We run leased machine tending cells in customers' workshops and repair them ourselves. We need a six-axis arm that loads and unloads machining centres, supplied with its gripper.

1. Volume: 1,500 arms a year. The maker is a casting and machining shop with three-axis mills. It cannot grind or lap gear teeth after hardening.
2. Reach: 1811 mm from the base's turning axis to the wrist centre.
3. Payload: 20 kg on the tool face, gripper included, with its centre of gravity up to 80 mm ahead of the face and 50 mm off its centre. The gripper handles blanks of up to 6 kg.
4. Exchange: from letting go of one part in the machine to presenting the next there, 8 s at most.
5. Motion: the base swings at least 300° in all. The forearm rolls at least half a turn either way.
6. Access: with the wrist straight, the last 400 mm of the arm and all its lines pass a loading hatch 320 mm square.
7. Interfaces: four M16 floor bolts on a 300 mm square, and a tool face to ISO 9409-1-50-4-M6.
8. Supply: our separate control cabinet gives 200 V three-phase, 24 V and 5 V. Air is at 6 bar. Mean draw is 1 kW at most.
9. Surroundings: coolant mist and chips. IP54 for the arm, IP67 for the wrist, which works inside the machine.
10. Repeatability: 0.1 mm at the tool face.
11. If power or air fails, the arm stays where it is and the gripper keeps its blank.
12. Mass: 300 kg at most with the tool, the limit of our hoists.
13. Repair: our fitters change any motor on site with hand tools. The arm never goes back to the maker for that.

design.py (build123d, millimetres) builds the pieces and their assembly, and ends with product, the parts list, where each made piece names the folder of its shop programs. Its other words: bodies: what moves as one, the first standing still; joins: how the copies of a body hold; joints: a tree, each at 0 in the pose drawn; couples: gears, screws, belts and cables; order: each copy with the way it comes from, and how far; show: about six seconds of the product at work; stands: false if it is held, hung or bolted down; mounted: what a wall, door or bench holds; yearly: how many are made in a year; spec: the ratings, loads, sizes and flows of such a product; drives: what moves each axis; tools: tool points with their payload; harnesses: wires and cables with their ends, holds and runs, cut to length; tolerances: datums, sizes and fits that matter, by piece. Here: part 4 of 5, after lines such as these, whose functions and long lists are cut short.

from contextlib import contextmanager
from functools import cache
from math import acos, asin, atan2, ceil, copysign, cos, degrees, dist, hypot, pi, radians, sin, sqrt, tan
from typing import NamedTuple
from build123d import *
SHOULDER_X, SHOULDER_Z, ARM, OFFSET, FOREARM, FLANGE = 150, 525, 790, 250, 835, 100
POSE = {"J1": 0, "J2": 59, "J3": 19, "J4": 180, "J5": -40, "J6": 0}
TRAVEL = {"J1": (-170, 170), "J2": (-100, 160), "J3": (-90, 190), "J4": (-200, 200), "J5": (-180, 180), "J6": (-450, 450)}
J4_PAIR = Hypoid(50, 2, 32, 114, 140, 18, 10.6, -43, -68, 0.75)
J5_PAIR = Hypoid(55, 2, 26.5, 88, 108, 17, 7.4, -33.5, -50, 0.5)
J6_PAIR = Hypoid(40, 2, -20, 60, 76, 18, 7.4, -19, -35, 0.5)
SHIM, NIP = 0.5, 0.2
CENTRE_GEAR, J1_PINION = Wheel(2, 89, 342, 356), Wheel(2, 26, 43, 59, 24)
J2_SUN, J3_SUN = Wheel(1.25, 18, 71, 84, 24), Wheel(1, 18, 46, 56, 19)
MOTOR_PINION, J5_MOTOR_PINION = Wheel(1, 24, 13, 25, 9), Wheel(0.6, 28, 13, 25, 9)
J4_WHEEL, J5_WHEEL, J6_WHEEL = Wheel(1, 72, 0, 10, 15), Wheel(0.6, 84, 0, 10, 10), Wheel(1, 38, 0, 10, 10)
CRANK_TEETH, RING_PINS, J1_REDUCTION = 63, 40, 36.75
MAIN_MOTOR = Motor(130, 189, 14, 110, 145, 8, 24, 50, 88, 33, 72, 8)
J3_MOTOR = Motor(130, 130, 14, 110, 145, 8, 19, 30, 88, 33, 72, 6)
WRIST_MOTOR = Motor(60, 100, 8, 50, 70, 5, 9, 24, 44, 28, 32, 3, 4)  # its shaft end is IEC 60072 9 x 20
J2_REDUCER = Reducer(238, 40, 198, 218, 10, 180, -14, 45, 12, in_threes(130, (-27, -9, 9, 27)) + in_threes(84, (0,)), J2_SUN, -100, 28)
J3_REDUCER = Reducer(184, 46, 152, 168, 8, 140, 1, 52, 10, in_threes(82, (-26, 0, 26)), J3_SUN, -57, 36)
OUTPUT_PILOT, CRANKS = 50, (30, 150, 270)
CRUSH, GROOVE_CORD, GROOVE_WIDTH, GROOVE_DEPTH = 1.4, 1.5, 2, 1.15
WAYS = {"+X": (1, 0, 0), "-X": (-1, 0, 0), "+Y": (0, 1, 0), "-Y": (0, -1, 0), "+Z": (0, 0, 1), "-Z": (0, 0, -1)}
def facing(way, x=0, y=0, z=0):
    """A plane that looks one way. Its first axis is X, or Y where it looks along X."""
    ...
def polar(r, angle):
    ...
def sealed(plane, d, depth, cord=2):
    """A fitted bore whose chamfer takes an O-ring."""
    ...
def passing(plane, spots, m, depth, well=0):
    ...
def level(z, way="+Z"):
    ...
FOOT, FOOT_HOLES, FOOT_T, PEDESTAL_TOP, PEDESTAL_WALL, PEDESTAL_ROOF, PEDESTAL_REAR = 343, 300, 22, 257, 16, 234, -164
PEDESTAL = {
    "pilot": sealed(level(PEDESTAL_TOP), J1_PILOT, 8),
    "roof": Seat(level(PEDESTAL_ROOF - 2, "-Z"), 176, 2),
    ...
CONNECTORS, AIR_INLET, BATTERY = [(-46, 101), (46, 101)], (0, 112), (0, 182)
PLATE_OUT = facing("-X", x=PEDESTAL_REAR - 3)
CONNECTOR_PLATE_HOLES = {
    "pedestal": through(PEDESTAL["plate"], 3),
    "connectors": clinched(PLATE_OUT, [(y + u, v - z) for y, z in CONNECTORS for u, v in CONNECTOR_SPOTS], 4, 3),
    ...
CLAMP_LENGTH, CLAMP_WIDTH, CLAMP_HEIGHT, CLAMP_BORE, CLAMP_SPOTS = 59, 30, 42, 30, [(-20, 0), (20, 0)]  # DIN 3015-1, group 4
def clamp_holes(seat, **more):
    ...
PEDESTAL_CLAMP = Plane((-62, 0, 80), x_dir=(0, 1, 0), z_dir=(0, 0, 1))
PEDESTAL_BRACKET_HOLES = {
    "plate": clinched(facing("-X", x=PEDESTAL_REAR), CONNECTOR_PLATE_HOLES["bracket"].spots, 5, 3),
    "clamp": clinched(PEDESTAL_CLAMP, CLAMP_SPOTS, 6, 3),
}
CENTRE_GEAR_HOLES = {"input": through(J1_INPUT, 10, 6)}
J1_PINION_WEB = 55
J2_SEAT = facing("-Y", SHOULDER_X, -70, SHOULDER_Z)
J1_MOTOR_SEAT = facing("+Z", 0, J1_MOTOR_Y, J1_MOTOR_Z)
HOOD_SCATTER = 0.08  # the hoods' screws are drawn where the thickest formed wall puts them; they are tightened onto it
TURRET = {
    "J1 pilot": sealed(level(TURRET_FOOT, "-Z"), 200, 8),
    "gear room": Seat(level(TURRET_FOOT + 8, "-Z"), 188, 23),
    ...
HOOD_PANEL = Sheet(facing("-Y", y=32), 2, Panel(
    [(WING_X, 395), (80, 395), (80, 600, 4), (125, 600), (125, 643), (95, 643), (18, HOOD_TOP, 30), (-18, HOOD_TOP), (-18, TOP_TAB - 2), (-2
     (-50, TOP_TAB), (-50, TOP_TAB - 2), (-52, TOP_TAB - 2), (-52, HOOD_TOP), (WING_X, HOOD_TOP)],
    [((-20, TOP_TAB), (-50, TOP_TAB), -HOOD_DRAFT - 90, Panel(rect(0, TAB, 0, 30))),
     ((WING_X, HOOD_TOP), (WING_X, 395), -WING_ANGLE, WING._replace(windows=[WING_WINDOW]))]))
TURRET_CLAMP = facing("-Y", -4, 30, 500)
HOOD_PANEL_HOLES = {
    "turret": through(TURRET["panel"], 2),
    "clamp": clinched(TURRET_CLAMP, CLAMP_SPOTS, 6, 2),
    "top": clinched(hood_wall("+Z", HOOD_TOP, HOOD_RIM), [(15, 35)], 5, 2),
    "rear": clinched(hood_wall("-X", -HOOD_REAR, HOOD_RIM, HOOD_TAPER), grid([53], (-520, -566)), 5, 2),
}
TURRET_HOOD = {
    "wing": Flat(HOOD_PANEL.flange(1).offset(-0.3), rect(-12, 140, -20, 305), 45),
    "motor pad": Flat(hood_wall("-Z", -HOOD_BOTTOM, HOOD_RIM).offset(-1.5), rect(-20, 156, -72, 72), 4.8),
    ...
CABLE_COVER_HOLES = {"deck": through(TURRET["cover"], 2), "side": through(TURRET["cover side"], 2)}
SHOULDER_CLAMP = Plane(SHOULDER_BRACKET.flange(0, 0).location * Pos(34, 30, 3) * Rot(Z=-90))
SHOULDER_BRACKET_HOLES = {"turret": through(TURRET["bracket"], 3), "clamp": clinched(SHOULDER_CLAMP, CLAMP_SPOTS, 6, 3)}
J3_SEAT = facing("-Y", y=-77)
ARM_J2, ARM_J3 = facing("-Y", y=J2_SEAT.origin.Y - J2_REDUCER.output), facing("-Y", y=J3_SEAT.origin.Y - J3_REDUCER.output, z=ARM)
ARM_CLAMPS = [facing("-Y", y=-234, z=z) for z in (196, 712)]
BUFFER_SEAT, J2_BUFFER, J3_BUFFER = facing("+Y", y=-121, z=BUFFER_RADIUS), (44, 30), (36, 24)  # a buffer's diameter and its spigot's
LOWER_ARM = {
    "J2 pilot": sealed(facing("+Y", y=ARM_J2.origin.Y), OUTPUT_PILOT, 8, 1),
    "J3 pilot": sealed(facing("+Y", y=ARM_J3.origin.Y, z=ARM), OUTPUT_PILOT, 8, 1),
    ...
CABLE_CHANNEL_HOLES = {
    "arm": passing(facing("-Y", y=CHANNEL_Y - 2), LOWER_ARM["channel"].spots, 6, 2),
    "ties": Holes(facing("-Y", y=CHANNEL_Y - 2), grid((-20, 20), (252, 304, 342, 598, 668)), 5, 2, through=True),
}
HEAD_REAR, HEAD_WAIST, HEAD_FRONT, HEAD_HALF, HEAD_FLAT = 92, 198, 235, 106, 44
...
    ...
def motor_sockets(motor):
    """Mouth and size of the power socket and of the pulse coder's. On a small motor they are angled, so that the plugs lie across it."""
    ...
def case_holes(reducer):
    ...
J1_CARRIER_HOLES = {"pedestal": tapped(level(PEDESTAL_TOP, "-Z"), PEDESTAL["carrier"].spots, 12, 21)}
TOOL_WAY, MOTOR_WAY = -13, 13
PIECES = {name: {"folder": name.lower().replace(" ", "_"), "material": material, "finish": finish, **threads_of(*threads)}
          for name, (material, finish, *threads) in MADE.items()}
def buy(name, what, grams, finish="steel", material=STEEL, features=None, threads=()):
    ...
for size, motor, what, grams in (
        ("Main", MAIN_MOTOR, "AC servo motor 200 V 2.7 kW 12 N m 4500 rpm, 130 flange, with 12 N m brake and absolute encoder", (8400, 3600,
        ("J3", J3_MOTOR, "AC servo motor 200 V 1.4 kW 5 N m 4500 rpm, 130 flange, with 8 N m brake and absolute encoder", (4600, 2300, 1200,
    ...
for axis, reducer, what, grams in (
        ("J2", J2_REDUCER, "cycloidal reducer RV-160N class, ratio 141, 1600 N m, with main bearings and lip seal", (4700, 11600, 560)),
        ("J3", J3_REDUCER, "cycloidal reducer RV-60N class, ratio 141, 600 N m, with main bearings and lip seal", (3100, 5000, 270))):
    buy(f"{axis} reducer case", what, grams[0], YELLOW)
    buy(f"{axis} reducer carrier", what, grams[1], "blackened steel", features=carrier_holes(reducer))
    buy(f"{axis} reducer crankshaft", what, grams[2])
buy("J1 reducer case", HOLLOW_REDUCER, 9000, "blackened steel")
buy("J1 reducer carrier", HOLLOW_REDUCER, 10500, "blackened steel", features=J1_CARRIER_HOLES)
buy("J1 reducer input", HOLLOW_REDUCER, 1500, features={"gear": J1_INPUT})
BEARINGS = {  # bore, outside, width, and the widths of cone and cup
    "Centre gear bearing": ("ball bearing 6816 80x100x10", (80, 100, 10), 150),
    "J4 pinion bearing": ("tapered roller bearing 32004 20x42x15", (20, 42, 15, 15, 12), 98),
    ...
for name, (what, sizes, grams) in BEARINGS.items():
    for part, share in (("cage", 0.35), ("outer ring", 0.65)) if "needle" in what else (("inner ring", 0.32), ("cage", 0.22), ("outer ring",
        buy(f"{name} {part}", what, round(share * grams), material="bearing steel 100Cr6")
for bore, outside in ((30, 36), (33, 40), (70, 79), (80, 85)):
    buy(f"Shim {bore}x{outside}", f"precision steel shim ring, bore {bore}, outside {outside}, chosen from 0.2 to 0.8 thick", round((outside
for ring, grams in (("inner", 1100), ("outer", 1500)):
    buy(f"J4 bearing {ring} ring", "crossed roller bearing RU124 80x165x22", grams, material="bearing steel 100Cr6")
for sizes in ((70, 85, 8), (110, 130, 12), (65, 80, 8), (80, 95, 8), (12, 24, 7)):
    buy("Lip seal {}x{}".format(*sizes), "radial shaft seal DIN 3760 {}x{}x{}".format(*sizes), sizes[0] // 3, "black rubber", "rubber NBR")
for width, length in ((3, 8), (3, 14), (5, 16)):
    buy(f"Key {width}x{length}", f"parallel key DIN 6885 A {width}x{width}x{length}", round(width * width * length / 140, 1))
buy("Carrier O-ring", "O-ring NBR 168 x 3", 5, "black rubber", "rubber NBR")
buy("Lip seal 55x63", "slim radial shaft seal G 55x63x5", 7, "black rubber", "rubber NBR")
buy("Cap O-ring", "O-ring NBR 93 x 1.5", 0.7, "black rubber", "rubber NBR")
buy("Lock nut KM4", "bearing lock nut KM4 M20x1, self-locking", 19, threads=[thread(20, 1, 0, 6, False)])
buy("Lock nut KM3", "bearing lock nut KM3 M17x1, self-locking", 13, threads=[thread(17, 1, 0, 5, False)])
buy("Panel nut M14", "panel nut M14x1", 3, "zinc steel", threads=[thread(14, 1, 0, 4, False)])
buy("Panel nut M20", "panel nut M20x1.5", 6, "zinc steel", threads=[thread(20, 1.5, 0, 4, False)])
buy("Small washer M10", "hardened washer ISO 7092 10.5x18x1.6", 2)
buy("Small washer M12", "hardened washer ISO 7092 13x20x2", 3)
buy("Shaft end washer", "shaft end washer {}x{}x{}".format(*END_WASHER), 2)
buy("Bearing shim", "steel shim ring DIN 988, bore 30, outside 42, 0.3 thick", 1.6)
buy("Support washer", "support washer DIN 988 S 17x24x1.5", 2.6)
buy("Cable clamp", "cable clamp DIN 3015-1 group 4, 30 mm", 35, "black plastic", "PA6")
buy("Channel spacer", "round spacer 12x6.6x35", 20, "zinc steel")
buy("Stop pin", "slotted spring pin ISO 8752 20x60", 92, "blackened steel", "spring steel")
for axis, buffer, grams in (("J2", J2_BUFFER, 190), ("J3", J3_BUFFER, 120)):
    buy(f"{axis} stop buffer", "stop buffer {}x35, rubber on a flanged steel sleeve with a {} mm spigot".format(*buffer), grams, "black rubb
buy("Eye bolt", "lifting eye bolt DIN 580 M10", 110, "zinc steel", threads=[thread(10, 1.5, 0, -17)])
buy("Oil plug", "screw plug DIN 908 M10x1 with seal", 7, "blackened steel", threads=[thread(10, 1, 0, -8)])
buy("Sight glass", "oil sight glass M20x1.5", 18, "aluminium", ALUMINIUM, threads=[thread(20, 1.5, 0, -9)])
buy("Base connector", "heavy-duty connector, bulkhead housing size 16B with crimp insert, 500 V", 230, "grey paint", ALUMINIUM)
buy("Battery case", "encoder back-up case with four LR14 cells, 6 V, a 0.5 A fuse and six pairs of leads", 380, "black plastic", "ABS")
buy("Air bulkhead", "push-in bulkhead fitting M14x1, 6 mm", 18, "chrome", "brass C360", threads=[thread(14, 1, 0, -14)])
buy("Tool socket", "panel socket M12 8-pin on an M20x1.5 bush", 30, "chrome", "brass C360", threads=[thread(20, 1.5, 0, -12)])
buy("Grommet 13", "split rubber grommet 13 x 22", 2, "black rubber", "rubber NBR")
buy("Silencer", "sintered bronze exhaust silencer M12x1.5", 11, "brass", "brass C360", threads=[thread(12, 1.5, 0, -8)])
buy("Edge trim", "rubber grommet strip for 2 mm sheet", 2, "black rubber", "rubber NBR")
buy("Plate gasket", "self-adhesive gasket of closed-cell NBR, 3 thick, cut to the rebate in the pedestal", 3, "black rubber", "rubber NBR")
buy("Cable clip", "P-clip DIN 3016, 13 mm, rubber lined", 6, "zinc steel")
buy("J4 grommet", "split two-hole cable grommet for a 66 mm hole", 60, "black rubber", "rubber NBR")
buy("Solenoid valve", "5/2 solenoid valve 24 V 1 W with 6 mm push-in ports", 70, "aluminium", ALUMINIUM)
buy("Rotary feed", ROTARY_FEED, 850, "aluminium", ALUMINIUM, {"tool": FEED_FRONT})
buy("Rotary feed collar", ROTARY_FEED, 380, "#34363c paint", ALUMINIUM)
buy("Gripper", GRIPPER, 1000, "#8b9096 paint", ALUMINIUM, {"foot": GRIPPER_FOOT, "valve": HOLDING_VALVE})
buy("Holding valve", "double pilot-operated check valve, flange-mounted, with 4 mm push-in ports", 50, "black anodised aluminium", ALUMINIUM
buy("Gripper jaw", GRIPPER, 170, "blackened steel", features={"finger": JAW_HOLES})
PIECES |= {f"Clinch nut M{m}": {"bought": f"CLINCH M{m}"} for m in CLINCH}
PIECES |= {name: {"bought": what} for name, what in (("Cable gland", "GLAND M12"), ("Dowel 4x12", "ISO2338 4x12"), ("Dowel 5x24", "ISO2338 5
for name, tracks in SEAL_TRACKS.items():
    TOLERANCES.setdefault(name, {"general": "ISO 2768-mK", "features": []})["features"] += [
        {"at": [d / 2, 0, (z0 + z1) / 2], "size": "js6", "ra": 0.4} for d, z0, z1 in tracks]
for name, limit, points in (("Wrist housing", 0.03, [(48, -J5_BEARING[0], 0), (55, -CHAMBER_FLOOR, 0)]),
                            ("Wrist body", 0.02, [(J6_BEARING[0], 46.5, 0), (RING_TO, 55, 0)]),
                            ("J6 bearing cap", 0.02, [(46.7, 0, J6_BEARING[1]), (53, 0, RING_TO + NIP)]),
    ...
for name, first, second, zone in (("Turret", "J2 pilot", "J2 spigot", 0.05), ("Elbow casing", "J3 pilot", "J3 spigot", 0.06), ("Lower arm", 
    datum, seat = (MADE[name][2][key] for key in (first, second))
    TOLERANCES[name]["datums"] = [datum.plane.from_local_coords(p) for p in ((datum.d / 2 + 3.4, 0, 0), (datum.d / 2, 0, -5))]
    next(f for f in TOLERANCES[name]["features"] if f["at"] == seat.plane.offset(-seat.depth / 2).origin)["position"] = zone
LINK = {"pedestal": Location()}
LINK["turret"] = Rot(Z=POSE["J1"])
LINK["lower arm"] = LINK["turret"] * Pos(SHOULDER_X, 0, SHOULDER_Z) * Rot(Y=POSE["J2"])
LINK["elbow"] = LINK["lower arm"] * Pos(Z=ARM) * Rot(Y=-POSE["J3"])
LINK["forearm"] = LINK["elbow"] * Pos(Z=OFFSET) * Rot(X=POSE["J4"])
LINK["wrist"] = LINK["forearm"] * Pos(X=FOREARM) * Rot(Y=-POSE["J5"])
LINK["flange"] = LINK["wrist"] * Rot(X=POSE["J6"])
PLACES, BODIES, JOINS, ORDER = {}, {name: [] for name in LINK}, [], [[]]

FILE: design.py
class Frame(NamedTuple):
    """A place on a body, at which pieces are fitted. Each fitting is a step of the order."""
    body: str
    place: Location

    def at(self, where, body=None):
        return Frame(body or self.body, self.place * (where.location if isinstance(where, Plane) else where))

    def on(self, body):
        return Frame(body, self.place)

    def point(self, *p):
        return [round(v, 4) for v in (self.place * Pos(*p)).position]

    def way(self, way):
        return [round(v, 7) for v in ((self.place * Pos(*WAYS.get(way, way))).position - self.place.position).normalized()]

    def path(self, *moves):
        return [[length * v for v in self.way(way)] for way, length in moves]

    def copy(self, name):
        PLACES.setdefault(name, []).append(self.place)
        BODIES.setdefault(self.body, []).append(f"{name}-{len(PLACES[name])}")
        return BODIES[self.body][-1]

    def put(self, copies, way=None, travel=0, **more):
        ORDER[-1].append({"put": copies, **({"from": self.way(way), "travel": travel} if way else {}), **more})
        return copies

    def fit(self, name, way=None, travel=0, press=None, **more):
        copy, = self.put([self.copy(name)], way, travel, **more)
        if press:
            JOINS.append([copy, press, "press"])
        return copy

    def each(self, name, holes, above=0, travel=20, press=None):
        copies = self.at(holes.plane).put([self.at(place).copy(name) for place in holes.places(above)], "+Z", travel)
        JOINS.extend([copy, press, "press"] for copy in copies if press)
        return copies

    def dowels(self, name, holes, above, *mates):
        """Dowels pressed through two pieces whose holes are reamed together."""
        JOINS.extend([copy, mate, "press"] for copy in self.each(name, holes, above, 30) for mate in mates)

    def screws(self, holes, m, length, above=0, button=False, travel=0):
        # All but those of hoods, board and earth go in with thread lock, which also seals a thread that opens into an oil room; it is not listed as a join
        name = f"{'Button' if button else 'Cap'} screw M{m}x{length}"
        PIECES[name] = {"bought": f"{'ISO7380' if button else 'ISO4762'} M{m}x{length}", "finish": "blackened steel"}
        return self.each(name, holes, above, travel or length + 1)

    def sheet(self, name, features):
        """A sheet metal piece takes its clinch nuts from behind."""
        copy = self.fit(name)
        for holes in features.values():
            for place in holes.places(-holes.depth) if holes.kind == "clinch" else ():
                self.at(place * FLIP).fit(f"Clinch nut M{holes.d}", "+Z", 5, press=copy)

    def o_ring(self, seat, way="+Z", travel=5):
        cord = round(seat.lead / CRUSH)
        name = f"O-ring {seat.d}x{cord}"
        buy(name, f"O-ring NBR {seat.d} x {cord}", round(seat.d * cord ** 2 / 320, 1), "black rubber", "rubber NBR")
        self.at(seat.plane.offset(-crushed(cord))).fit(name, way, travel)

    def laid_o_ring(self, name, groove):
        bore = round(groove.path().length / pi - GROOVE_CORD)
        buy(name, f"O-ring NBR {bore} x {GROOVE_CORD}", round(bore / 140, 1), "black rubber", "rubber NBR")
        self.at(groove.plane.offset(-GROOVE_DEPTH / 2)).fit(name, "+Z", 5)

    def cage(self, shaft):
        return self.on(f"{shaft} cage") if shaft in J6_TRAIN else self

    def bearing(self, name, inner_body, way, travel, shaft=None, housing=None):
        # Rings are pressed on k5 journals, and into the housing where its seat is N7; k5 is drawn at its nominal size
        cage = [self.cage(inner_body).copy(f"{name} cage")] if name in BEARINGS else []
        inner = [self.on(inner_body).copy(f"{name} inner ring")] if f"{name} inner ring" in PIECES else []
        outer = [self.copy(f"{name} outer ring")]
        self.put(inner + outer + cage, way, travel)
        JOINS.extend([*ring, mate, "press"] for ring, mate in ((inner, shaft), (outer, housing)) if mate)

    @contextmanager
    def group(self, name, way, travel, **more):
        ORDER.append([])
        yield
        steps = ORDER.pop()
        ORDER[-1].append({"group": name, "steps": steps})
        self.put([f"@{name}"], way, travel, **more)

    def motor(self, axis, size, motor, rotor, gear, end_screw=(MOTOR_PINION.z1 + END_WASHER[2], 10), path=None):
        """A servo motor takes its O-ring and gear on the bench, and goes in with them. end_screw: where its head bears, and its length."""
        rotor = rotor.on(f"{axis} rotor")
        with self.group(f"{axis} motor", None, 0, path=path or self.path(("-Z", 90 if motor.large else MOTOR_DRAW))):
            MOTORS[axis] = self, motor, self.put([self.copy(f"{size} motor"), rotor.copy(f"{size} motor rotor"), self.copy(f"{size} motor brake"),
                                                  self.copy(f"{size} motor encoder"), self.cage(rotor.body).copy(f"{size} motor ball cage")])
            self.o_ring(sealed(level(0, "-Z"), motor.spigot, 0, 2 if motor.large else 1), "-Z", 8)
            rotor.fit(gear, "+Z", 36)
            if not motor.large:
                rotor.at(level(MOTOR_PINION.z1)).fit("Shaft end washer", "+Z", 5)
            rotor.screws(passing(level(end_screw[0]), [(0, 0)], motor.end_screw, 1), motor.end_screw, *end_screw[1:])
        self.screws(passing(level(-motor.flange, "-Z"), motor.spots(), motor.screw, motor.flange), motor.screw, *((30, 0, False, 240) if motor.large else (16,)))

    def clamp(self, seat):
        CLAMPS.append((self.at(seat), self.at(seat).fit("Cable clamp", "+Z", 10)))
        self.screws(clamp_holes(seat), 6, 45, CLAMP_HEIGHT - 7)

    def meshed(self, teeth, wheel, wheel_teeth):
        """This place, turned about its axis until a gear on it meshes with the wheel on another."""
        toward = [degrees(atan2(p.Y, p.X)) for p in ((a.place.inverse() * b.place).position for a, b in ((self, wheel), (wheel, self)))]
        same_way = Vector(self.way("+Z")).dot(Vector(wheel.way("+Z")))
        return self.at(Rot(Z=toward[0] + (180 + same_way * toward[1] * wheel_teeth) / teeth))

    def key(self, seat, shaft):
        (u0, v0), _, (u1, v1), _ = seat.points
        self.at(seat.plane).at(Pos(Y=(v0 + v1) / 2)).fit(f"Key {u1 - u0:g}x{v1 - v0:g}", "+Z", 5, press=shaft)


# The mitre pair makes J5 and J6 a differential, and these shafts turn by the sum of both. Each runs in one set of bearings, but is
# given two hinges in line, one to either side of its bearing cages, the outer for J5's share and the inner for J6's
J6_TRAIN = ("J6 pinion", "J6 drive shaft", "J6 rotor")
MOTORS, CLAMPS = {}, []
pedestal, turret, arm, elbow, forearm, wrist, flange = (Frame(*link) for link in LINK.items())
FLIP = Rot(X=180)

# J1: the turret takes its reducer upside down, and is then set on the pedestal
pedestal.fit("Pedestal")
pedestal.o_ring(PEDESTAL["pilot"])
centre_gear = turret.on("J1 centre gear")
with pedestal.group("turret", "+Z", 70):
    turret.fit("Turret")
    turret.at(level(380, "-Z")).fit("Lip seal 70x85", "+Z", 55, press="Turret-1")
    turret.o_ring(TURRET["J1 pilot"])
    with turret.group("J1 reducer", "-Z", 45):
        turret.put([turret.copy("J1 reducer case"), pedestal.copy("J1 reducer carrier"), centre_gear.copy("J1 reducer input")])
        # The bearing is pressed on with the bare gear on the anvil. Its outer ring, whose load stands still, then slides into the turret's H7 seat
        with centre_gear.group("centre gear", "+Z", 10):
            centre_gear.fit("Centre gear")
            turret.at(level(361)).bearing("Centre gear bearing", centre_gear.body, "+Z", 15, "Centre gear-1")
        centre_gear.screws(CENTRE_GEAR_HOLES["input"], 5, 20)
    turret.screws(TURRET["J1 case"], 12, 70, 50)
    turret.each("Stop pin", TURRET["stop"], -32, 35, "Turret-1")
pedestal.screws(J1_CARRIER_HOLES["pedestal"], 12, 40, PEDESTAL_TOP - PEDESTAL_ROOF)
with pedestal.group("cable pipe", "-Z", 165):
    pedestal.fit("Cable pipe")
    pedestal.o_ring(PEDESTAL["pipe bore"], "-Z", 160)
pedestal.screws(PEDESTAL["pipe"], 5, 16, 6)
pedestal.each("Oil plug", PEDESTAL["J1 inlet"])
for holes in ("J1 outlet", "J2 outlet"):
    turret.each("Oil plug", TURRET[holes])
with turret.group("hood panel", "+Y", 10):
    turret.sheet("Hood panel", HOOD_PANEL_HOLES)
turret.screws(TURRET["panel"], 6, 12, 2)
j1_motor = turret.at(J1_MOTOR_SEAT).at(Rot(Y=180))
j1_motor.motor("J1", "Main", MAIN_MOTOR, j1_motor.meshed(J1_PINION.teeth, centre_gear, CENTRE_GEAR.teeth), "J1 pinion", (J1_PINION_WEB, 20, 0, True),
               path=turret.path(("+Z", 64), ("+Y", 150)))

def main_joint(axis, reducer, case, carrier, size, motor, turn, case_screw, end_screw):
    """A reducer on its seat, and the motor behind it."""
    cranks = [carrier.at(Rot(Z=angle) * Pos(X=reducer.crank_radius), f"{axis} crank {k + 1}") for k, angle in enumerate(CRANKS)]
    case.put([case.copy(f"{axis} reducer case"), carrier.copy(f"{axis} reducer carrier"), *[crank.copy(f"{axis} reducer crankshaft") for crank in cranks]], "+Z", 65)
    case.screws(case_holes(reducer), reducer.screw, case_screw)
    rotor = carrier.at(Pos(Z=reducer.motor) * Rot(Z=CRANKS[0]))
    case.at(Pos(Z=reducer.motor) * Rot(Z=turn)).motor(axis, size, motor, rotor, f"{axis} input gear", (reducer.sun.z1, end_screw))
    return cranks


# J2 and the lower arm
turret.o_ring(TURRET["J2 pilot"])
J2_CRANKS = main_joint("J2", J2_REDUCER, turret.at(J2_SEAT), arm.at(ARM_J2.offset(-J2_REDUCER.output)), "Main", MAIN_MOTOR, 180, 45, 50)
with arm.group("lower arm", "-Y", 30):
    arm.fit("Lower arm")
    for axis in ("J2", "J3"):
        arm.o_ring(LOWER_ARM[f"{axis} pilot"])
        arm.each("Oil plug", LOWER_ARM[f"{axis} inlet"], travel=60)
arm.each("Small washer M12", LOWER_ARM["J2 carrier"], travel=70)
arm.screws(LOWER_ARM["J2 carrier"], 12, 50, 2)
arm.at(BUFFER_SEAT).fit("J2 stop buffer", "+Z", 10)
arm.screws(LOWER_ARM["buffer"], 12, 50, 28.5)

# The elbow is built on the bench
j4 = forearm.at(J6_AXIS)
j4_ring = elbow.at(J4_RING, "forearm")


def pinion_frame(ring, pair, body):
    return ring.at(Plane((0, pair.offset, pair.height), x_dir=(0, 0, -1), z_dir=(1, 0, 0)), body)


def screwed_in(pinion, pair):
    return {"lead": -pair.lead if pair.offset > 0 else pair.lead, "at": pinion.point(0, 0, 0)}


j4_pinion = pinion_frame(j4_ring, J4_PAIR, "J4 pinion")
with elbow.group("elbow", "+Y", 30):
    elbow.fit("Elbow casing")
    elbow.at(J4_AXIS.offset(J4_BEARING[0])).bearing("J4 bearing", "forearm", "-Z", 130)
    elbow.screws(ELBOW["outer ring"], 5, 25, 16.5)
    for holes in ("front", "side", "gusset", "flank"):  # blanking screws in the threads for the user's equipment
        elbow.screws(ELBOW[holes], 5, 8, button=True)
    elbow.at(facing("-X", HEAD_FRONT - 1, 0, OFFSET)).fit("Lip seal 110x130", "-Z", 15, press="Elbow casing-1")
    j4.fit("J4 spindle", "+Z", 145)
    j4.each("Dowel 6x16", J4_SPINDLE_HOLES["pin"], -8, press="J4 spindle-1")
    j4_ring.at(level(J4_RING_BACK - SHIM)).fit("J4 ring shim", "+Z", 110)
    j4_ring.fit("J4 ring gear", "+Z", 110)
    with forearm.group("forearm", "+X", 10):
        forearm.fit("Forearm")
        forearm.o_ring(FOREARM_CUTS["pilot"])
        forearm.laid_o_ring("Root O-ring", FOREARM_CUTS["O-ring"])
    j4_ring.screws(J4_RING_HOLES["spindle"], 5, 60)
    with j4_pinion.group("J4 pinion", "-Z", 120, **screwed_in(j4_pinion, J4_PAIR)):
        j4_pinion.fit("J4 pinion")
        j4_pinion.at(level(J4_COLLAR, "-Z"), "elbow").bearing("J4 pinion bearing", j4_pinion.body, "+Z", 72, "J4 pinion-1")
        j4_pinion.at(level(J4_NUT + 15), "elbow").fit("Bearing shim", "-Z", 72)
        j4_pinion.at(level(J4_NUT), "elbow").bearing("J4 pinion bearing", j4_pinion.body, "-Z", 72, "J4 pinion-1")
        j4_pinion.at(level(J4_NUT, "-Z")).fit("Lock nut KM4", "+Z", 42)
        j4_pinion.key(J4_PINION_CUTS["key"], "J4 pinion-1")
    elbow.at(ELBOW["retainer"].plane.offset(J4_SHIM)).fit("J4 retainer", "+Z", 48)
    elbow.screws(ELBOW["retainer"], 5, 12, 4 + J4_SHIM)
    j4_pinion.at(level(J4_TAIL)).fit("J4 spur wheel", "-Z", 35, press="J4 pinion-1")
    elbow.each("Dowel 6x16", ELBOW["pins"], -8, press="Elbow casing-1")
    with elbow.group("J4 motor plate", "-Z", 10):
        elbow.fit("J4 motor plate")
        elbow.laid_o_ring("J4 plate O-ring", J4_PLATE_JOINT["O-ring"])
        elbow.each("Oil plug", J4_PLATE_HOLES["drain"])
    elbow.screws(ELBOW["motor plate"], 6, 20, 10)
    j4_motor = elbow.at(J4_MOTOR_SEAT).at(FLIP)
    j4_motor.motor("J4", "Wrist", WRIST_MOTOR, j4_motor.meshed(MOTOR_PINION.teeth, j4_pinion, J4_WHEEL.teeth), "Motor pinion")
    with elbow.group("seal carrier", "-X", 20):
        elbow.at(J4_AXIS).fit("Seal carrier")
        elbow.at(J4_AXIS.offset(HEAD_REAR + 6)).fit("Lip seal 65x80", "+Z", 10, press="Seal carrier-1")
        elbow.at(J4_AXIS.offset(HEAD_REAR + 7)).fit("Carrier O-ring", "+Z", 10)
    elbow.fit("Rear plate", "-X", 10)
    elbow.screws(ELBOW["rear plate"], 5, 12, 5, True)
    elbow.each("Sight glass", ELBOW["glass"])
    for holes in ("filler", "J3 outlet"):
        elbow.each("Oil plug", ELBOW[holes])
    elbow.at(J3_BUFFER_SEAT).fit("J3 stop buffer", "+Z", 10)
    elbow.screws(ELBOW["buffer"], 12, 50, 28.5)
    elbow.o_ring(ELBOW["J3 pilot"])
    J3_CRANKS = main_joint("J3", J3_REDUCER, elbow.at(J3_SEAT), arm.at(ARM_J3.offset(-J3_REDUCER.output)), "J3", J3_MOTOR, 0, 50, 35)
arm.each("Small washer M10", LOWER_ARM["J3 carrier"], travel=60)
arm.screws(LOWER_ARM["J3 carrier"], 10, 45, 1.6)
arm.at(ARM_J3).fit("Arm cap", "+Z", 45)
arm.screws(LOWER_ARM["cap"], 8, 40, 30)

# The wrist unit, with both its motors, goes into the forearm as one
housing = forearm.at(Pos(X=FOREARM))
j5, j6, tool = wrist.at(J5_AXIS), wrist.at(J6_AXIS), flange.at(J6_AXIS)
j5_ring, j6_ring = j5.at(level(J5_TIPS)), housing.at(J5_AXIS.offset(J6_TIPS), "J6 bevel shaft")
bevel_shaft = housing.at(J5_AXIS, j6_ring.body).at(FLIP)
j5_pinion = pinion_frame(housing.at(J5_AXIS.offset(J5_TIPS)), J5_PAIR, "J5 pinion").at(Rot(Z=POSE["J5"] * J5_PAIR.ratio))
j6_pinion = pinion_frame(j6_ring, J6_PAIR, "J6 pinion").at(Rot(Z=POSE["J5"] * J6_PAIR.ratio))
j6_ring, bevel_shaft = j6_ring.at(Rot(Z=POSE["J5"])), bevel_shaft.at(Rot(Z=-POSE["J5"]))
drive_shaft = forearm.at(facing("+X", 0, *SHAFT_AT), "J6 drive shaft").meshed(MOTOR_PINION.teeth, j6_pinion, J6_WHEEL.teeth)
with forearm.group("wrist unit", None, 0, path=forearm.path(("+X", 12), ("-Y", 90))):
    housing.fit("Wrist housing")
    housing.at(J5_AXIS.offset(J5_BEARING[0])).bearing("J5 bearing", "wrist", "+Z", 60, "J5 hub-1")
    housing.at(J5_AXIS).fit("J5 clamp ring", "+Z", 50)
    housing.screws(WRIST_HOUSING["clamp ring"], 3, 10, 3 + NIP, True)
    housing.at(SEAL_BOSS).at(FLIP).fit("Lip seal 80x95", "-Z", 10, press="Wrist housing-1")
    cones = j5.on(j6_ring.body)
    with j5.group("J5 hub", "-Z", 40):
        j5.fit("J5 hub")
        j5.at(level(J5_BEARING[0] - SHIM)).fit("Shim 70x79", "+Z", 20)
        j5.at(level(BEVEL_BEARINGS[0])).bearing("Bevel shaft bearing", cones.body, "-Z", 18, "Bevel shaft-1", "J5 hub-1")
        with cones.group("bevel shaft", "-Z", 42):
            bevel_shaft.fit("Bevel shaft")
            cones.at(level(BEVEL_BEARINGS[0] - SHIM)).fit("Shim 30x36", "+Z", 40)
        cones.fit("Bevel spacer", "+Z", 26)
        cones.at(level(BEVEL_BEARINGS[2] - SHIM)).fit("Shim 30x36", "+Z", 18)
        j5.at(level(BEVEL_BEARINGS[3], "-Z")).bearing("Bevel shaft bearing", cones.body, "-Z", 18, "Bevel shaft-1", "J5 hub-1")
    j5.at(level(J5_BEARING[1])).fit("Shim 70x79", "+Z", 50)
    j5_ring.fit("J5 ring gear", "+Z", 50)
    j5_ring.screws(J5_RING_HOLES["hub"], 4, 12, button=True)
    cones.at(level(BEVEL_BEARINGS[3])).fit("Shim 30x36", "+Z", 45)
    j6_ring.fit("J6 ring gear", "+Z", 45)
    j6_ring.screws(J6_RING_HOLES["shaft"], 5, 16)
    j6_ring.dowels("Dowel 6x16", J6_RING_HOLES["pins"], -16, "J6 ring gear-1", "Bevel shaft-1")
    for axis, pinion, pair in (("J5", j5_pinion, J5_PAIR), ("J6", j6_pinion, J6_PAIR)):
        still, shaft = pinion.on("forearm"), f"{axis} pinion-1"
        still.at(level(NEEDLE_AT)).bearing("Pinion needle bearing", pinion.body, "-Z", 132, housing="Wrist housing-1")
        still.fit("Needle bearing sleeve", "-Z", 116)
        with pinion.group(f"{axis} pinion", "-Z", 180, **screwed_in(pinion, pair)):
            pinion.fit(f"{axis} pinion")
            still.at(level(CONES_AT)).bearing("Wrist pinion bearing", pinion.body, "-Z", 48, shaft)
            still.at(level(CONES_AT, "-Z")).bearing("Wrist pinion bearing", pinion.body, "+Z", 35, shaft)
            pinion.at(level(PINION_NUT)).fit("Support washer", "-Z", 24)
            pinion.at(level(PINION_NUT, "-Z")).fit("Lock nut KM3", "+Z", 22)
            pinion.key(WRIST_PINION_CUTS["key"], shaft)
        still.at(level(RETAINER_AT)).fit("Shim 33x40", "-Z", 25)
        housing.at(WRIST_HOUSING[f"{axis} retainer"].plane).fit("Pinion retainer", "+Z", 25)
        housing.screws(WRIST_HOUSING[f"{axis} retainer"], 5, 16, PINION_RETAINER.t, True)
    for axis, pinion in (("J5", j5_pinion), ("J6", j6_pinion)):
        pinion.at(level(PINION_TAIL)).fit(f"{axis} spur wheel", "-Z", 16, press=f"{axis} pinion-1")
    j5_motor, j6_motor = forearm.at(facing("+X", WRIST_X, *J5_MOTOR_AT)).at(Rot(Z=180)), forearm.at(facing("+X", J6_MOTOR_X, *J6_MOTOR_AT))
    with forearm.group("J6 drive shaft", "-X", 26):
        forearm.fit("Wrist motor plate")
        forearm.laid_o_ring("Wrist plate O-ring", WRIST_PLATE_JOINT["O-ring"])
        tube = drive_shaft.on("forearm")
        # The tube takes shaft and bearings before it is pressed in, which narrows its mouths
        with tube.group("shaft tube", "-Z", 36):
            tube.fit("J6 shaft tube", press="Wrist motor plate-1")
            with drive_shaft.group("shaft and bearing", "+Z", 190):
                drive_shaft.fit("J6 drive shaft")
                tube.at(level(WRIST_X - 6)).bearing("Drive shaft bearing", drive_shaft.body, "+Z", 42, "J6 drive shaft-1")
            tube.at(level(SHAFT_SHOULDER - 6)).bearing("Drive shaft bearing", drive_shaft.body, "-Z", 28, "J6 drive shaft-1")
        tube.at(level(WRIST_X + 1)).fit("Lip seal 12x24", "+Z", 26, press="J6 shaft tube-1")
        j5_motor.motor("J5", "Wrist", WRIST_MOTOR, j5_motor.meshed(J5_MOTOR_PINION.teeth, j5_pinion, J5_WHEEL.teeth), "J5 motor pinion")
        forearm.fit("J6 gear case", "-X", 30, press="J6 shaft tube-1")
        # Each gear is pressed on with the shaft's other end on the anvil, so that no bearing takes the force
        drive_shaft.key(DRIVE_SHAFT_CUTS["wheel key"], "J6 drive shaft-1")
        drive_shaft.at(level(SHAFT_TAIL)).fit("J6 spur wheel", "-Z", 16, press="J6 drive shaft-1")
        drive_shaft.key(DRIVE_SHAFT_CUTS["pinion key"], "J6 drive shaft-1")
        drive_shaft.at(level(WRIST_X + MOTOR_PINION.z0 + MOTOR_PINION.z1, "-Z")).fit("Motor pinion", "-Z", 24, press="J6 drive shaft-1")
    housing.each("Dowel 5x24", WRIST_HOUSING["pins"], -7, press="Wrist housing-1")
    forearm.screws(WRIST_PLATE_HOLES["housing"], 4, 12)
    forearm.each("Dowel 4x12", GEAR_CASE_CUTS["pins"], -6, press="J6 gear case-1")
    forearm.fit("J6 motor plate", "-X", 10)
    forearm.screws(GEAR_CASE_CUTS["plate"], 4, 16, 10)
    j6_motor.motor("J6", "Wrist", WRIST_MOTOR, j6_motor.meshed(MOTOR_PINION.teeth, drive_shaft, J6_WHEEL.teeth), "Motor pinion")
forearm.screws(FOREARM_CUTS["wrist"], 6, 35, 10 + WRIST_FLANGE)
housing.screws(WRIST_HOUSING["ears"], 6, 35, 10 + WRIST_FLANGE)
forearm.screws(GEAR_CASE_CUTS["forearm"], 5, 60)
j5.each("Dowel 6x16", J5_HUB_HOLES["pin"], -HUB_FLANGE, 8, "J5 hub-1")
with wrist.group("wrist body", "+Y", 30):
    wrist.fit("Wrist body")
    wrist.each("Oil plug", WRIST_BODY["drain"])
    j6.at(level(28)).fit("Lip seal 55x63", "+Z", 50, press="Wrist body-1")
    with tool.group("flange", "+Z", 52):
        tool.fit("Tool flange")
        j6.at(level(J6_BEARING[0])).bearing("Wrist bearing", "flange", "-Z", 15, "Tool flange-1")
        tool.at(level(J6_BEARING[0] - SHIM)).fit("Shim 80x85", "-Z", 5)
        bevel_ring = tool.at(FLIP * Rot(Z=BEVEL_RING_TURN))
        bevel_ring.fit("Bevel ring", "+Z", 10)
        bevel_ring.screws(BEVEL_RING_HOLES["flange"], 3, 25)
        bevel_ring.dowels("Dowel 4x12", BEVEL_RING_HOLES["pins"], -12.5, "Bevel ring-1", "Tool flange-1")
        tool.fit("Wrist liner", "-Z", 35, press="Tool flange-1")
    wrist.o_ring(WRIST_BODY["hub pilot"])
    with j6.group("J6 cap", "+Z", 40):
        j6.fit("J6 bearing cap")
        j6.at(level(91, "-Z")).fit("Lip seal 65x80", "-Z", 10, press="J6 bearing cap-1")
        j6.at(level(sum(CAP_GROOVE[1:]) / 2)).fit("Cap O-ring", "-Z", 6)
    j6.screws(J6_CAP_HOLES["body"], 4, 20)
wrist.screws(WRIST_BODY["hub"], 5, 20)
gear_cover = housing.at(GEAR_COVER_SEAT)
with gear_cover.group("gear cover", "+Z", 20):
    gear_cover.fit("Wrist gear cover")
    gear_cover.laid_o_ring("Gear cover O-ring", GEAR_COVER["O-ring"])
gear_cover.screws(GEAR_COVER["screws"], 4, 12)
gear_cover.each("Oil plug", GEAR_COVER["plug"])

# Connectors and clamps take the harness
pedestal.fit("Plate gasket", "-X", 10)
with pedestal.group("connector plate", "-X", 130):
    pedestal.sheet("Connector plate", CONNECTOR_PLATE_HOLES)
    for y, z in CONNECTORS:
        pedestal.at(PLATE_OUT).at(Pos(y, -z)).fit("Base connector", "+Z", 15)
    pedestal.screws(CONNECTOR_PLATE_HOLES["connectors"], 4, 10, 5)
    pedestal.at(PLATE_OUT).at(Pos(BATTERY[0], -BATTERY[1])).fit("Battery case", "+Z", 15)
    pedestal.screws(CONNECTOR_PLATE_HOLES["battery"], 4, 10, 4)
    air_inlet = pedestal.at(PLATE_OUT).at(Pos(AIR_INLET[0], -AIR_INLET[1]))
    air_inlet.fit("Air bulkhead", "+Z", 45)
    air_inlet.at(level(-3, "-Z")).fit("Panel nut M14", "+Z", 15)
    with pedestal.group("pedestal bracket", "+X", 10):
        pedestal.sheet("Pedestal bracket", PEDESTAL_BRACKET_HOLES)
    pedestal.screws(CONNECTOR_PLATE_HOLES["bracket"], 5, 8, button=True)
    pedestal.clamp(PEDESTAL_CLAMP)
pedestal.screws(PEDESTAL["plate"], 5, 12, 3)
pedestal.screws(PEDESTAL["earth"], 6, 10)
turret.clamp(TURRET_CLAMP)
turret.at(HOOD_PANEL.flange(1)).fit("Edge trim", "+Z", 4)
with turret.group("shoulder bracket", "+Z", 10):
    turret.sheet("Shoulder bracket", SHOULDER_BRACKET_HOLES)
turret.screws(TURRET["bracket"], 6, 12, 3)
turret.clamp(SHOULDER_CLAMP)
for seat in ARM_CLAMPS:
    arm.clamp(seat)
elbow.clamp(ELBOW_CLAMP)
elbow.at(ELBOW_CLIP).fit("Cable clip", "+Z", 10)
elbow.screws(ELBOW["clip"], 5, 10, 2, True)
elbow.at(REAR_PLATE.plane).fit("J4 grommet", "+Z", 10)
arm.each("Channel spacer", LOWER_ARM["channel"])
with elbow.group("J4 motor cover", "+X", 100):
    elbow.fit("J4 motor cover")
    for name, nut, seat in (("Tool socket", "Panel nut M20", TOOL_SOCKET), ("Air bulkhead", "Panel nut M14", AIR_OUTLET)):
        elbow.at(seat).fit(name, "+Z", 16)
        elbow.at(seat).at(level(-2, "-Z")).fit(nut, "+Z", 15)
elbow.screws(J4_COVER_HOLES["plate"], 5, 12)
elbow.screws(J4_COVER_HOLES["casing"], 5, 10, button=True)

# Covers
arm.fit("Cable channel", "-Y", 40)
arm.screws(CABLE_CHANNEL_HOLES["arm"], 6, 45)
turret.fit("Cable cover", "+Z", 30)
for holes in CABLE_COVER_HOLES.values():
    turret.screws(holes, 6, 12)
for holes in ("rear eye", "top eye"):
    turret.each("Eye bolt", TURRET[holes])
turret.fit("Turret hood", "+Y", 230)
elbow.fit("Elbow hood", "+Y", 180)
for holes, length in (("front", 10), ("top", 8), ("rear", 8)):
    turret.screws(TURRET_HOOD[holes], 5, length, HOOD_SCATTER, button=True)
for holes in ("rear", "under"):
    elbow.screws(ELBOW_HOOD[holes], 5, 10, HOOD_SCATTER, button=True)
forearm.fit("Forearm gasket", "-Y", 35)
forearm.at(Pos(Y=-GASKET_FITTED)).fit("Forearm cover", "-Y", 35)
forearm.screws(FOREARM_COVER["screws"], 4, 16, GASKET_FITTED)
forearm.screws(FOREARM_CUTS["side"], 8, 12, button=True)
forearm.screws(FOREARM_CUTS["equipment"], 5, 8, button=True)
forearm.fit("Forearm hatch", "+Z", 10)
forearm.screws(HATCH_HOLES["forearm"], 4, 8)

# Valve box and tool
with elbow.group("valve box", "+Z", 10):
    elbow.fit("Valve box")
    elbow.each("Cable gland", VALVE_BOX["glands"])
    elbow.each("Silencer", VALVE_BOX["silencer"])
    elbow.laid_o_ring("Lid seal", VALVE_BOX["O-ring"])
    elbow.at(BOX_CLIP).fit("Cable clip", "+Z", 10)
    elbow.screws(VALVE_BOX["clip"], 5, 10, 2, True)
elbow.screws(VALVE_BOX["casing"], 6, 25, travel=110)
elbow.at(BOARD_AT).fit("Terminal board", "+Z", 110)
elbow.screws(VALVE_BOX["board"], 3, 8, BOARD[2])
elbow.at(VALVE_AT).fit("Solenoid valve", "+Z", 110)
elbow.screws(VALVE_BOX["valve"], 3, 25, VALVE_HEIGHT)
forearm.at(LINE_CLIP).fit("Cable clip", "+Z", 10)
forearm.screws(FOREARM_CUTS["clip"], 5, 10, 2, True)
wrist.fit("Line bracket", "+Y", 10)
wrist.screws(LINE_BRACKET_HOLES["body"], 4, 8)
wrist.each("Grommet 13", LINE_BRACKET_HOLES["grommet"])
wrist.fit("Torque arm", "+Z", 10)
wrist.screws(TORQUE_ARM_HOLES["body"], 4, 10, button=True)
tool.each("Dowel 4x12", TOOL_FLANGE_HOLES["pin"], -6, press="Tool flange-1")
tool.fit("Tool adapter", "+Z", 12)
tool.screws(TOOL_ADAPTER_HOLES["flange"], 4, 20)
tool.each("Dowel 6x16", TOOL_ADAPTER_HOLES["pin"], -8, press="Tool adapter-1")
feed_collar = j6.on("feed collar")
tool.put([tool.copy("Rotary feed"), feed_collar.copy("Rotary feed collar")], "+Z", 12)
tool.screws(TOOL_ADAPTER_HOLES["tool"], 6, 20, 9)
tool.fit("Tool spacer", "+Z", 10)
tool.screws(TOOL_SPACER_HOLES["feed"], 6, 45)
jaws = [tool.at(Rot(Z=180 * k), f"jaw {k + 1}") for k in range(2)]
with tool.group("gripper", "+Z", 10):
    tool.put([tool.copy("Gripper"), *[jaw.copy("Gripper jaw") for jaw in jaws]])
    tool.fit("Gripper stem", "-Z", 10)
    tool.screws(GRIPPER_FOOT, 5, 20, 10)
tool.screws(TOOL_SPACER_HOLES["stem"], 6, 20, 10, travel=160)
tool.fit("Holding valve", "+Y", 10)
tool.screws(HOLDING_VALVE, 4, 20, HOLDING_VALVE_HEIGHT)
for jaw in jaws:
    jaw.fit("Finger", "+Z", 10)
    jaw.screws(JAW_HOLES, 5, 20, 10)
elbow.fit("Valve box lid", path=elbow.path(("+Z", 2), ("-X", 140)))
elbow.screws(BOX_LID["box"], 4, 16)

# ---------------------------------------------------------------- wiring
# The controller has a cabinet of its own, with the servo amplifiers, the brake outputs and the stop circuit that cuts both.
#   200 V three-phase from the amplifiers, base connector 1: J1 and J2 11 A, J3 6 A, J4 to J6 3 A, each with its earth wire
#   24 V brake release, base connector 1: 0.9 A at J1 to J3, 0.3 A at J4 to J6; the brakes close when it fails
#   5 V 0.3 A and a serial pair to each encoder, base connector 2; 6 V from the battery case keeps their count
#   24 V 0.5 A, one output and two inputs, base connector 2 to the tool socket, the terminal board, the valve and the jaw sensors
#   Air at 6 bar from the base to the J4 motor cover, the valve, the rotary feed and the two ports of the gripper

# Each motor has one PUR cable, whose jacket the plug's gland seals and grips. Only inside the pedestal and J1's pipe is it stripped, so that the cores bear the twist
# mm2 of the phases and of the brake's pair, the amps of each, and the jacket's diameter
POWER = {**dict.fromkeys(("J1", "J2"), (3.3, 0.34, 11, 0.9, 12)), "J3": (1.3, 0.34, 6, 0.9, 8), **dict.fromkeys(("J4", "J5", "J6"), (0.5, 0.34, 3, 0.3, 6))}
# The contacts of the 5 + PE power plugs. The leading earth contact is the third of an M23 insert, and the last of an M17 or an M-coded M12
M23_PINS, M17_PINS = ("U", "V", "PE", "BK+", "BK-", "W"), ("U", "V", "W", "BK+", "BK-", "PE")
ENCODER_CORES = (("5V", "red 0.25 mm2", 0.3), ("0V", "black 0.25 mm2", 0.3), ("DATA+", "green", 0.02), ("DATA-", "yellow", 0.02))
TOOL_CORES = (("+24V", "brown", 0.5), ("0V", "blue", 0.5), ("RO1", "white", 0.05), ("RI1", "black", 0.02), ("RI2", "grey", 0.02))
SENSOR_CORES = (("SENSE", "brown"), ("RI1", "white"), ("SENSE", "blue"), ("RI2", "black"))
SLEEVE, BATTERY_PINS = "grey conduit 25", 29
# All are screwed round plugs, sealed to IP67: power, encoder, and the ways that the cables leave those that are angled
PLUGS = {"J1": ("M23 6", "M12 8", "+Z", None), "J2": ("M23 6", "M12 8", None, None), "J3": ("M17 6", "M12 8", None, None),
         "J4": ("M12 power 6", "M8 6", "+Z", None), "J5": ("M12 power 6", "M8 6", "-Z", "-Z"), "J6": ("M12 power 6", "M8 6", "+X", "+X")}


def end(frame, on, by, at, out, **more):
    ways = {word: frame.way(more.pop(word)) for word in ("exit", "row") if word in more}
    return {"on": on, "by": by, "at": frame.point(*at), "out": frame.way(out), **ways, **more}


def hold(frame, at, along, **by):
    return {**by, "at": frame.point(*at), "along": frame.way(along)}


def led(frame, *points):
    return [frame.point(*p) for p in points]


def covered(cover, *via):
    return {"via": list(via), "cover": cover}


def sensor_cable(start, finish):
    return {"kind": "4x0.25 robot cable", "d": 4.8, "from": start, "to": finish, "cores": [[net, str(k), str(k), colour, 0.02] for k, (net, colour) in enumerate(SENSOR_CORES, 1)]}


def hose(start, finish, d=6):
    return {"kind": f"PU hose {d}x{2.5 if d == 4 else 4}", "d": d, "from": start, "to": finish}


def motor_ends():
    ends = {}
    for axis, (frame, motor, parts) in MOTORS.items():
        for k, (name, copy) in enumerate((("power", parts[0]), ("encoder", parts[3]))):
            angled = {"exit": PLUGS[axis][k + 2]} if PLUGS[axis][k + 2] else {}
            mouth, _ = motor_sockets(motor)[k]
            ends[f"{axis} {name}"] = end(frame, copy, PLUGS[axis][k], mouth.origin, tuple(mouth.z_dir), row="+Z" if "X" in angled.get("exit", "") else tuple(mouth.x_dir),
                                         keyed="by a marker sleeve and its length", **angled)
    return ends


MAIN_HARNESS = {
    "name": "Main", "after": "@connector plate",
    "ends": {
        **{name: end(pedestal, "Connector plate-1", f"heavy-duty {pins}", (PEDESTAL_REAR + 9, *CONNECTORS[k]), "+X", drawn=f"Base connector-{k + 1}", amps=amps)
           for k, (name, pins, amps) in enumerate((("power", 40, 16), ("signal", 72, 10)))},
        "battery": end(pedestal, "Battery case-1", "lead", (PEDESTAL_REAR + 5, *BATTERY), "+X"),
        "air in": end(air_inlet, "Air bulkhead-1", "fitting", (0, 0, -14), "-Z"),
        "air out": end(elbow.at(AIR_OUTLET), "Air bulkhead-2", "fitting", (0, 0, -14), "-Z"),
        "tool": end(elbow.at(TOOL_SOCKET), "J4 motor cover-1", "M12 8", (0, 0, -12), "-Z", drawn="Tool socket-1"),
        "jackets": hold(turret, (-4, 9, 528), "+Z", by="strip", body=turret.body),
        **motor_ends(),
    },
    "holds": {
        **{name: hold(frame, (0, 0, CLAMP_HEIGHT / 2), "+Y", by=copy) for name, (frame, copy) in zip(("pedestal", "turret", "shoulder", "arm foot", "arm head", "elbow"), CLAMPS)},
        "hood": hold(turret, (-122, 75, 440), (-0.3, 1, 0), body=turret.body),
        "clip": hold(elbow.at(ELBOW_CLIP), (0, 0, 8.5), "+Y", by="Cable clip-1"),
        "forearm": hold(forearm, (TIE_X, WEB_Y + 7, -39), "+X", tie="Forearm-1"),
        "wrist motor": hold(forearm, (440, -108, -12), (1, 0, 0.6), body=forearm.body),
    },

    "runs": [
        ["power", 112, "pedestal"], ["signal", 112, "pedestal"], ["air in", 93, "pedestal"], ["battery", 125, "signal"],
        covered("braid", "pedestal", 512, *led(pedestal, (30, 0, 115), (0, 0, 230), (0, 0, 390)), "turret"),
        covered("braid", "turret", 28, "jackets"),
        covered("braid", "jackets", 275, *led(turret, (-25, 5, 565), (-70, -5, 555), (-88, -25, 495)), "shoulder"),
        covered("braid", "jackets", 290, *led(turret, (-30, 15, 565), (-85, 15, 545), (-106, 12, 480), (-112, 40, 445)), "hood"),
        ["hood", 140, *led(turret, (-125, 115, 480)), "J1 power"],
        ["hood", 260, *led(turret, (-150, 115, 480), (-155, 115, 570)), "J1 encoder"],
        ["hood", 275, *led(turret, (-120, 170, 460), (-60, 205, 515)), "J2 power"],
        ["hood", 340, *led(turret, (-120, 180, 460), (-40, 235, 515)), "J2 encoder"],
        covered(SLEEVE, "shoulder", 620, *led(turret, (-81, -200, 400), (10, -270, 400), (150, -275, 480), (230, -260, 565)), "arm foot"),
        covered("braid", "arm foot", 518, "arm head"),
        covered(SLEEVE, "arm head", 700, *led(elbow, (6, -275, 10), (105, -300, 50), (215, -235, 80), (225, -110, 68)), "elbow"),
        ["elbow", 156, *led(elbow, (195, 60, 45), (170, 88, 5)), "J3 power"],
        ["elbow", 215, *led(elbow, (190, 80, 35), (155, 125, 0)), "J3 encoder"],
        ["elbow", 105, "J4 power"], ["elbow", 195, *led(elbow, (190, 70, 25), (165, 85, -20)), "J4 encoder"], ["elbow", 204, "tool"], ["elbow", 207, "air out"],
        covered("braid", "elbow", 298, *led(elbow, (175, 85, 50), (120, 122, 70), (108, 120, 140)), "clip"),
        # Both bundles slide in the J4 grommet. They are clamped straight, side by side, with J4 at mid travel; as drawn they have half a turn
        covered("braid", "clip", 750, *led(elbow, (80, 110, 262), (46, 75, 272), (42, 30, 262)),
                *led(forearm, (90, 0, -MOTOR_WAY), (175, 12, 0), (260, 6, 12), (380, 16, 28), (468, -4, 30), (498, -8, 0), (468, -16, -34)), "forearm"),
        ["forearm", 150, *led(forearm, (385, 5, -25), (362, 18, 15)), "J6 power"], ["forearm", 160, *led(forearm, (360, -12, -35), (330, -8, 0)), "J6 encoder"],
        covered("braid", "forearm", 178, *led(forearm, (392, -35, -39), (382, -75, -38), (410, -106, -30)), "wrist motor"),
        ["wrist motor", 108, "J5 power"], ["wrist motor", 80, "J5 encoder"],
    ],
    "wires": [],
    "cables": [{"kind": "5x0.25 robot cable", "d": 5, "from": "signal", "to": "tool", "cores": [[net, str(25 + k), str(k + 1), *rest] for k, (net, *rest) in enumerate(TOOL_CORES)]},
               hose("air in", "air out")],
}
for n, (axis, (size, pair, amps, brake, d)) in enumerate(POWER.items()):
    leads = [(f"{axis} {net}", 6 * n + k, (M23_PINS if "M23" in PLUGS[axis][0] else M17_PINS).index(net) + 1, *rest) for k, (net, *rest) in enumerate((
        ("U", size, "red", amps), ("V", size, "white", amps), ("W", size, "black", amps), ("PE", size, "green-yellow", 0), ("BK+", pair, "orange", brake), ("BK-", pair, "blue", brake)), 1)]
    MAIN_HARNESS["wires"] += [[net, f"power.{k}", f"jackets.{k}", f"{mm2} mm2 flex {'600 V ' * (mm2 == size)}{colour}", load] for net, k, _, mm2, colour, load in leads]
    MAIN_HARNESS["cables"].append({"kind": f"4x{size}+2x{pair} robot cable 600 V", "d": d, "from": "jackets", "to": f"{axis} power",
                                   "cores": [[net, str(k), str(pin), f"{colour} {mm2} mm2", load] for net, k, pin, mm2, colour, load in leads]})
    cores = [[f"{axis} {net}", str(4 * n + k), str(k), *rest] for k, (net, *rest) in enumerate(ENCODER_CORES, 1)]
    for k, (net, lead, core) in enumerate((("BAT+", "red", "pink"), ("BAT-", "black", "grey")), 1):
        pin = BATTERY_PINS + 2 * n + k  # the battery's lead and the encoder's core share one crimp contact
        MAIN_HARNESS["wires"].append([f"{axis} {net}", f"battery.{2 * n + k}", f"signal.{pin}", f"AWG26 {lead}", 0.01])
        cores.append([f"{axis} {net}", str(pin), str(4 + k), core, 0.01])
    MAIN_HARNESS["cables"].append({"kind": "6x0.14 screened robot cable", "d": 4.3, "from": "signal", "to": f"{axis} encoder", "cores": cores})

valve = elbow.at(VALVE_AT)
VALVE_PORTS = [end(valve, "Solenoid valve-1", "fitting", (0, y, VALVE_HEIGHT + 8), "+Z") for y in (12, 0, -12)]
GLAND_HOLDS = {f"{name} gland": hold(elbow.at(GLAND_FACE), (x, -z, GLAND_GRIP), "+Z", by=f"Cable gland-{k}") for k, (name, (x, z)) in enumerate(GLANDS.items(), 1)}
FEED_HARNESS = {
    "name": "Valve feed", "after": "Finger-2",
    "ends": {"socket": end(elbow.at(TOOL_SOCKET), "Tool socket-1", "M12 8", (0, 0, 14), "+Z"), "air": end(elbow.at(AIR_OUTLET), "Air bulkhead-2", "fitting", (0, 0, 14), "+Z"),
             "board": {"board": "Terminal board-1", "ref": "J1", "fitted_in_place": True}, "valve": VALVE_PORTS[0]},
    "holds": {name: GLAND_HOLDS[name] for name in ("air gland", "feed gland")},
    "runs": [["socket", 310, *led(elbow, (150, 270, 85), (40, 270, 135)), "feed gland", 115, "board"], ["air", 280, *led(elbow, (160, 235, 40), (80, 255, 115)), "air gland", 108, "valve"]],
    "cables": [{"kind": "5x0.25 robot cable", "d": 5, "from": "socket", "to": "board", "cores": [[net, str(k), str(k), *rest] for k, (net, *rest) in enumerate(TOOL_CORES, 1)]},
               hose("air", "valve")],
}
COIL_HARNESS = {
    "name": "Valve coil", "after": "Finger-2",
    "ends": {"board": {"board": "Terminal board-1", "ref": "J2"}, "coil": end(valve, "Solenoid valve-1", "JST XH 2", (0, -31.5, VALVE_HEIGHT + 6), "+Z", row="+X")},
    "runs": [["board", 60, "coil"]],
    "wires": [["RO1", "board.1", "coil.1", "AWG24 red", 0.05], ["0V", "board.2", "coil.2", "AWG24 black", 0.05]],
}
FEED_PORTS = {"sensors": ("M8 4", 0, 147), "port A": ("fitting", -11, 161), "port B": ("fitting", 11, 161)}
TOOL_HARNESS = {
    "name": "Tool lines", "after": "Finger-2",
    "ends": {"board": {"board": "Terminal board-1", "ref": "J3", "fitted_in_place": True}, "valve A": VALVE_PORTS[1], "valve B": VALVE_PORTS[2],
             **{name: end(j6, "Rotary feed collar-1", by, (x, 88, z), "+Y") for name, (by, x, z) in FEED_PORTS.items()}},
    "holds": {**{name: GLAND_HOLDS[name] for name in ("A gland", "B gland", "sensors gland")}, "box": hold(elbow.at(BOX_CLIP), (0, 0, 8.5), "+Y", by="Cable clip-2"),
              "forearm": hold(forearm.at(LINE_CLIP), (0, 0, 8.5), "+Y", by="Cable clip-3"),
              "wrist": hold(wrist, (0, RING_HALF + 2, 0), "+Y", by="Grommet 13-1"), "tool": hold(wrist, (130, 12, 166), (0.7, -0.5, -1), body=wrist.body)},
    "runs": [["board", 120, "sensors gland", 215, *led(elbow, (40, 262, 178)), "box"], ["valve A", 115, "A gland", 160, *led(elbow, (66, 240, 174)), "box"],
             ["valve B", 130, "B gland", 195, *led(elbow, (52, 250, 176)), "box"],
             covered("brown sleeve", "box", 690, *led(elbow, (74, 105, 205), (46, 60, 230), (42, 18, 236)),
                     *led(forearm, (90, 0, -TOOL_WAY), (175, -12, 0), (260, 2, -12)), "forearm"),
             covered("brown sleeve", "forearm", 390, *led(forearm, (700, 80, -40), (800, 116, -14)), "wrist"),
             covered("spiral", "wrist", 325, *led(wrist, (-3, 32, 35), (-8, 50, 125), (70, 45, 195)), "tool"),
             ["tool", 58, "sensors"], ["tool", 92, "port A"], ["tool", 92, "port B"]],
    "cables": [sensor_cable("board", "sensors"), hose("valve A", "port A"), hose("valve B", "port B")],
}
GRIPPER_HARNESSES = [{
    "name": f"Gripper {name}", "after": "Finger-2",
    "ends": {"feed": end(tool, "Rotary feed-1", by, (*polar(52, angle), 180), (*polar(1, angle), 0), **({"exit": "+Z"} if by != "fitting" else {})),
             "gripper": end(tool, "Holding valve-1", by, (x, 28 + HOLDING_VALVE_HEIGHT, 368), "+Y") if by == "fitting" else end(tool, "Gripper-1", "lead", (x, 28, 352), "+Y")},
    "runs": [covered(cover, "feed", length, *led(tool, (x, 76, 225), (x, 72, 315)), "gripper")],
    "cables": [hose("feed", "gripper", 4) if by == "fitting" else sensor_cable("feed", "gripper")],
} for name, by, angle, x, cover, length in (("open", "fitting", 74, 12, "yellow sleeve", 225), ("close", "fitting", 106, -12, "sleeve", 225), ("sensors", "M8 4", 90, 0, "sleeve", 185))]


# ---------------------------------------------------------------- joints and drives

def hinge(name, on, frame, z, way="+Z"):
    """A hinge about the frame's axis, which moves the frame's body."""
    travel = {"range": [end - POSE[name] for end in TRAVEL[name]]} if name in TRAVEL else {}
    return {"name": name, "type": "hinge", "on": on, "moves": frame.body, "at": frame.point(0, 0, z), "axis": frame.way(way), **travel}


def couple(follows, drive, ratio, follower, driver, **more):
    return {"follows": follows, "drive": drive, "ratio": ratio, "between": [follower, driver], **more}


# The controller ends every range. Beyond it J1's pin meets its post and the buffers of J2 and J3 their lugs; J4 to J6 turn once round or more and have no stops.
JOINTS = [
    hinge("J1", "pedestal", turret, 295),
    hinge("J2", "turret", arm.at(ARM_J2), -25, "-Z"),
    hinge("J3", "lower arm", elbow.at(J3_SEAT), 25),
    hinge("J4", "elbow", j4, sum(J4_BEARING) / 2),
    hinge("J5", "forearm", j5, sum(J5_BEARING) / 2),
    hinge("J6", "wrist", tool, sum(J6_BEARING) / 2),
    hinge("feed collar", "flange", feed_collar, 154) | {"range": list(TRAVEL["J6"])},
    hinge("J1 centre gear", "turret", centre_gear, 366),
    *[hinge(crank.body, "lower arm", crank, 15) for crank in J2_CRANKS + J3_CRANKS],
    hinge("J4 pinion", "elbow", j4_pinion, J4_NUT + 15),
    hinge("J5 pinion", "forearm", j5_pinion, PINION_COLLAR - 4),
    hinge("J6 bevel shaft", "wrist", bevel_shaft, -54, "-Z"),
    *[hinge(f"{axis} rotor", frame.body, frame.on(f"{axis} rotor"), -5) for axis, (frame, _, _) in MOTORS.items() if axis != "J6"],
    *[{"name": jaw.body, "type": "slide", "on": "flange", "moves": jaw.body, "at": jaw.point(25, 0, 408), "axis": jaw.way("+X"), "range": [0, JAW_STROKE]} for jaw in jaws],
]
for shaft, z in ((j6_pinion, PINION_COLLAR - 4), (drive_shaft, WRIST_X + 3), (j6_motor.on("J6 rotor"), -5)):
    cage = shaft.cage(shaft.body)
    JOINTS += [hinge(cage.body, "forearm", cage, z), hinge(shaft.body, cage.body, shaft, z)]
MAIN_RATIO = 1 + RING_PINS * CRANK_TEETH / J2_SUN.teeth
COUPLES = [
    couple("J1 centre gear", "J1", J1_REDUCTION, "J1 reducer input-1", "J1 reducer carrier-1", unit=True),
    couple("J1 rotor", "J1 centre gear", CENTRE_GEAR.teeth / J1_PINION.teeth, "J1 pinion-1", "Centre gear-1"),
    *[couple(f"{axis} crank {k}", axis, RING_PINS, f"{axis} reducer crankshaft-{k}", f"{axis} reducer {part}-1", unit=True)
      for axis, part in (("J2", "carrier"), ("J3", "case")) for k in (1, 2, 3)],
    *[couple(f"{axis} rotor", f"{axis} crank 1", -MAIN_RATIO / RING_PINS, f"{axis} input gear-1", f"{axis} reducer crankshaft-1", planet=True) for axis in ("J2", "J3")],
    couple("J4 pinion", "J4", -J4_PAIR.ratio, "J4 pinion-1", "J4 ring gear-1"),
    couple("J4 rotor", "J4 pinion", -J4_WHEEL.teeth / MOTOR_PINION.teeth, "Motor pinion-1", "J4 spur wheel-1"),
    couple("J5 pinion", "J5", J5_PAIR.ratio, "J5 pinion-1", "J5 ring gear-1"),
    couple("J5 rotor", "J5 pinion", -J5_WHEEL.teeth / J5_MOTOR_PINION.teeth, "J5 motor pinion-1", "J5 spur wheel-1"),
    couple("J6 bevel shaft", "J6", -1, "Bevel shaft-1", "Bevel ring-1"),
    couple("feed collar", "J6", -1, "Rotary feed collar-1", "Torque arm-1"),  # no gears: the tongue holds the collar still while J6 turns
    couple("jaw 2", "jaw 1", 1, "Gripper jaw-2", "Gripper jaw-1", unit=True),
]
for share, source in (("", "J6 bevel shaft"), (" cage", "J5")):
    pinion, shaft, rotor = (name + share for name in J6_TRAIN)
    COUPLES += [couple(pinion, source, J6_PAIR.ratio, "J6 pinion-1", "J6 ring gear-1"),
                couple(shaft, pinion, -J6_WHEEL.teeth / MOTOR_PINION.teeth, "Motor pinion-2", "J6 spur wheel-1"),
                couple(rotor, shaft, -J6_WHEEL.teeth / MOTOR_PINION.teeth, "Motor pinion-3", "J6 spur wheel-2")]
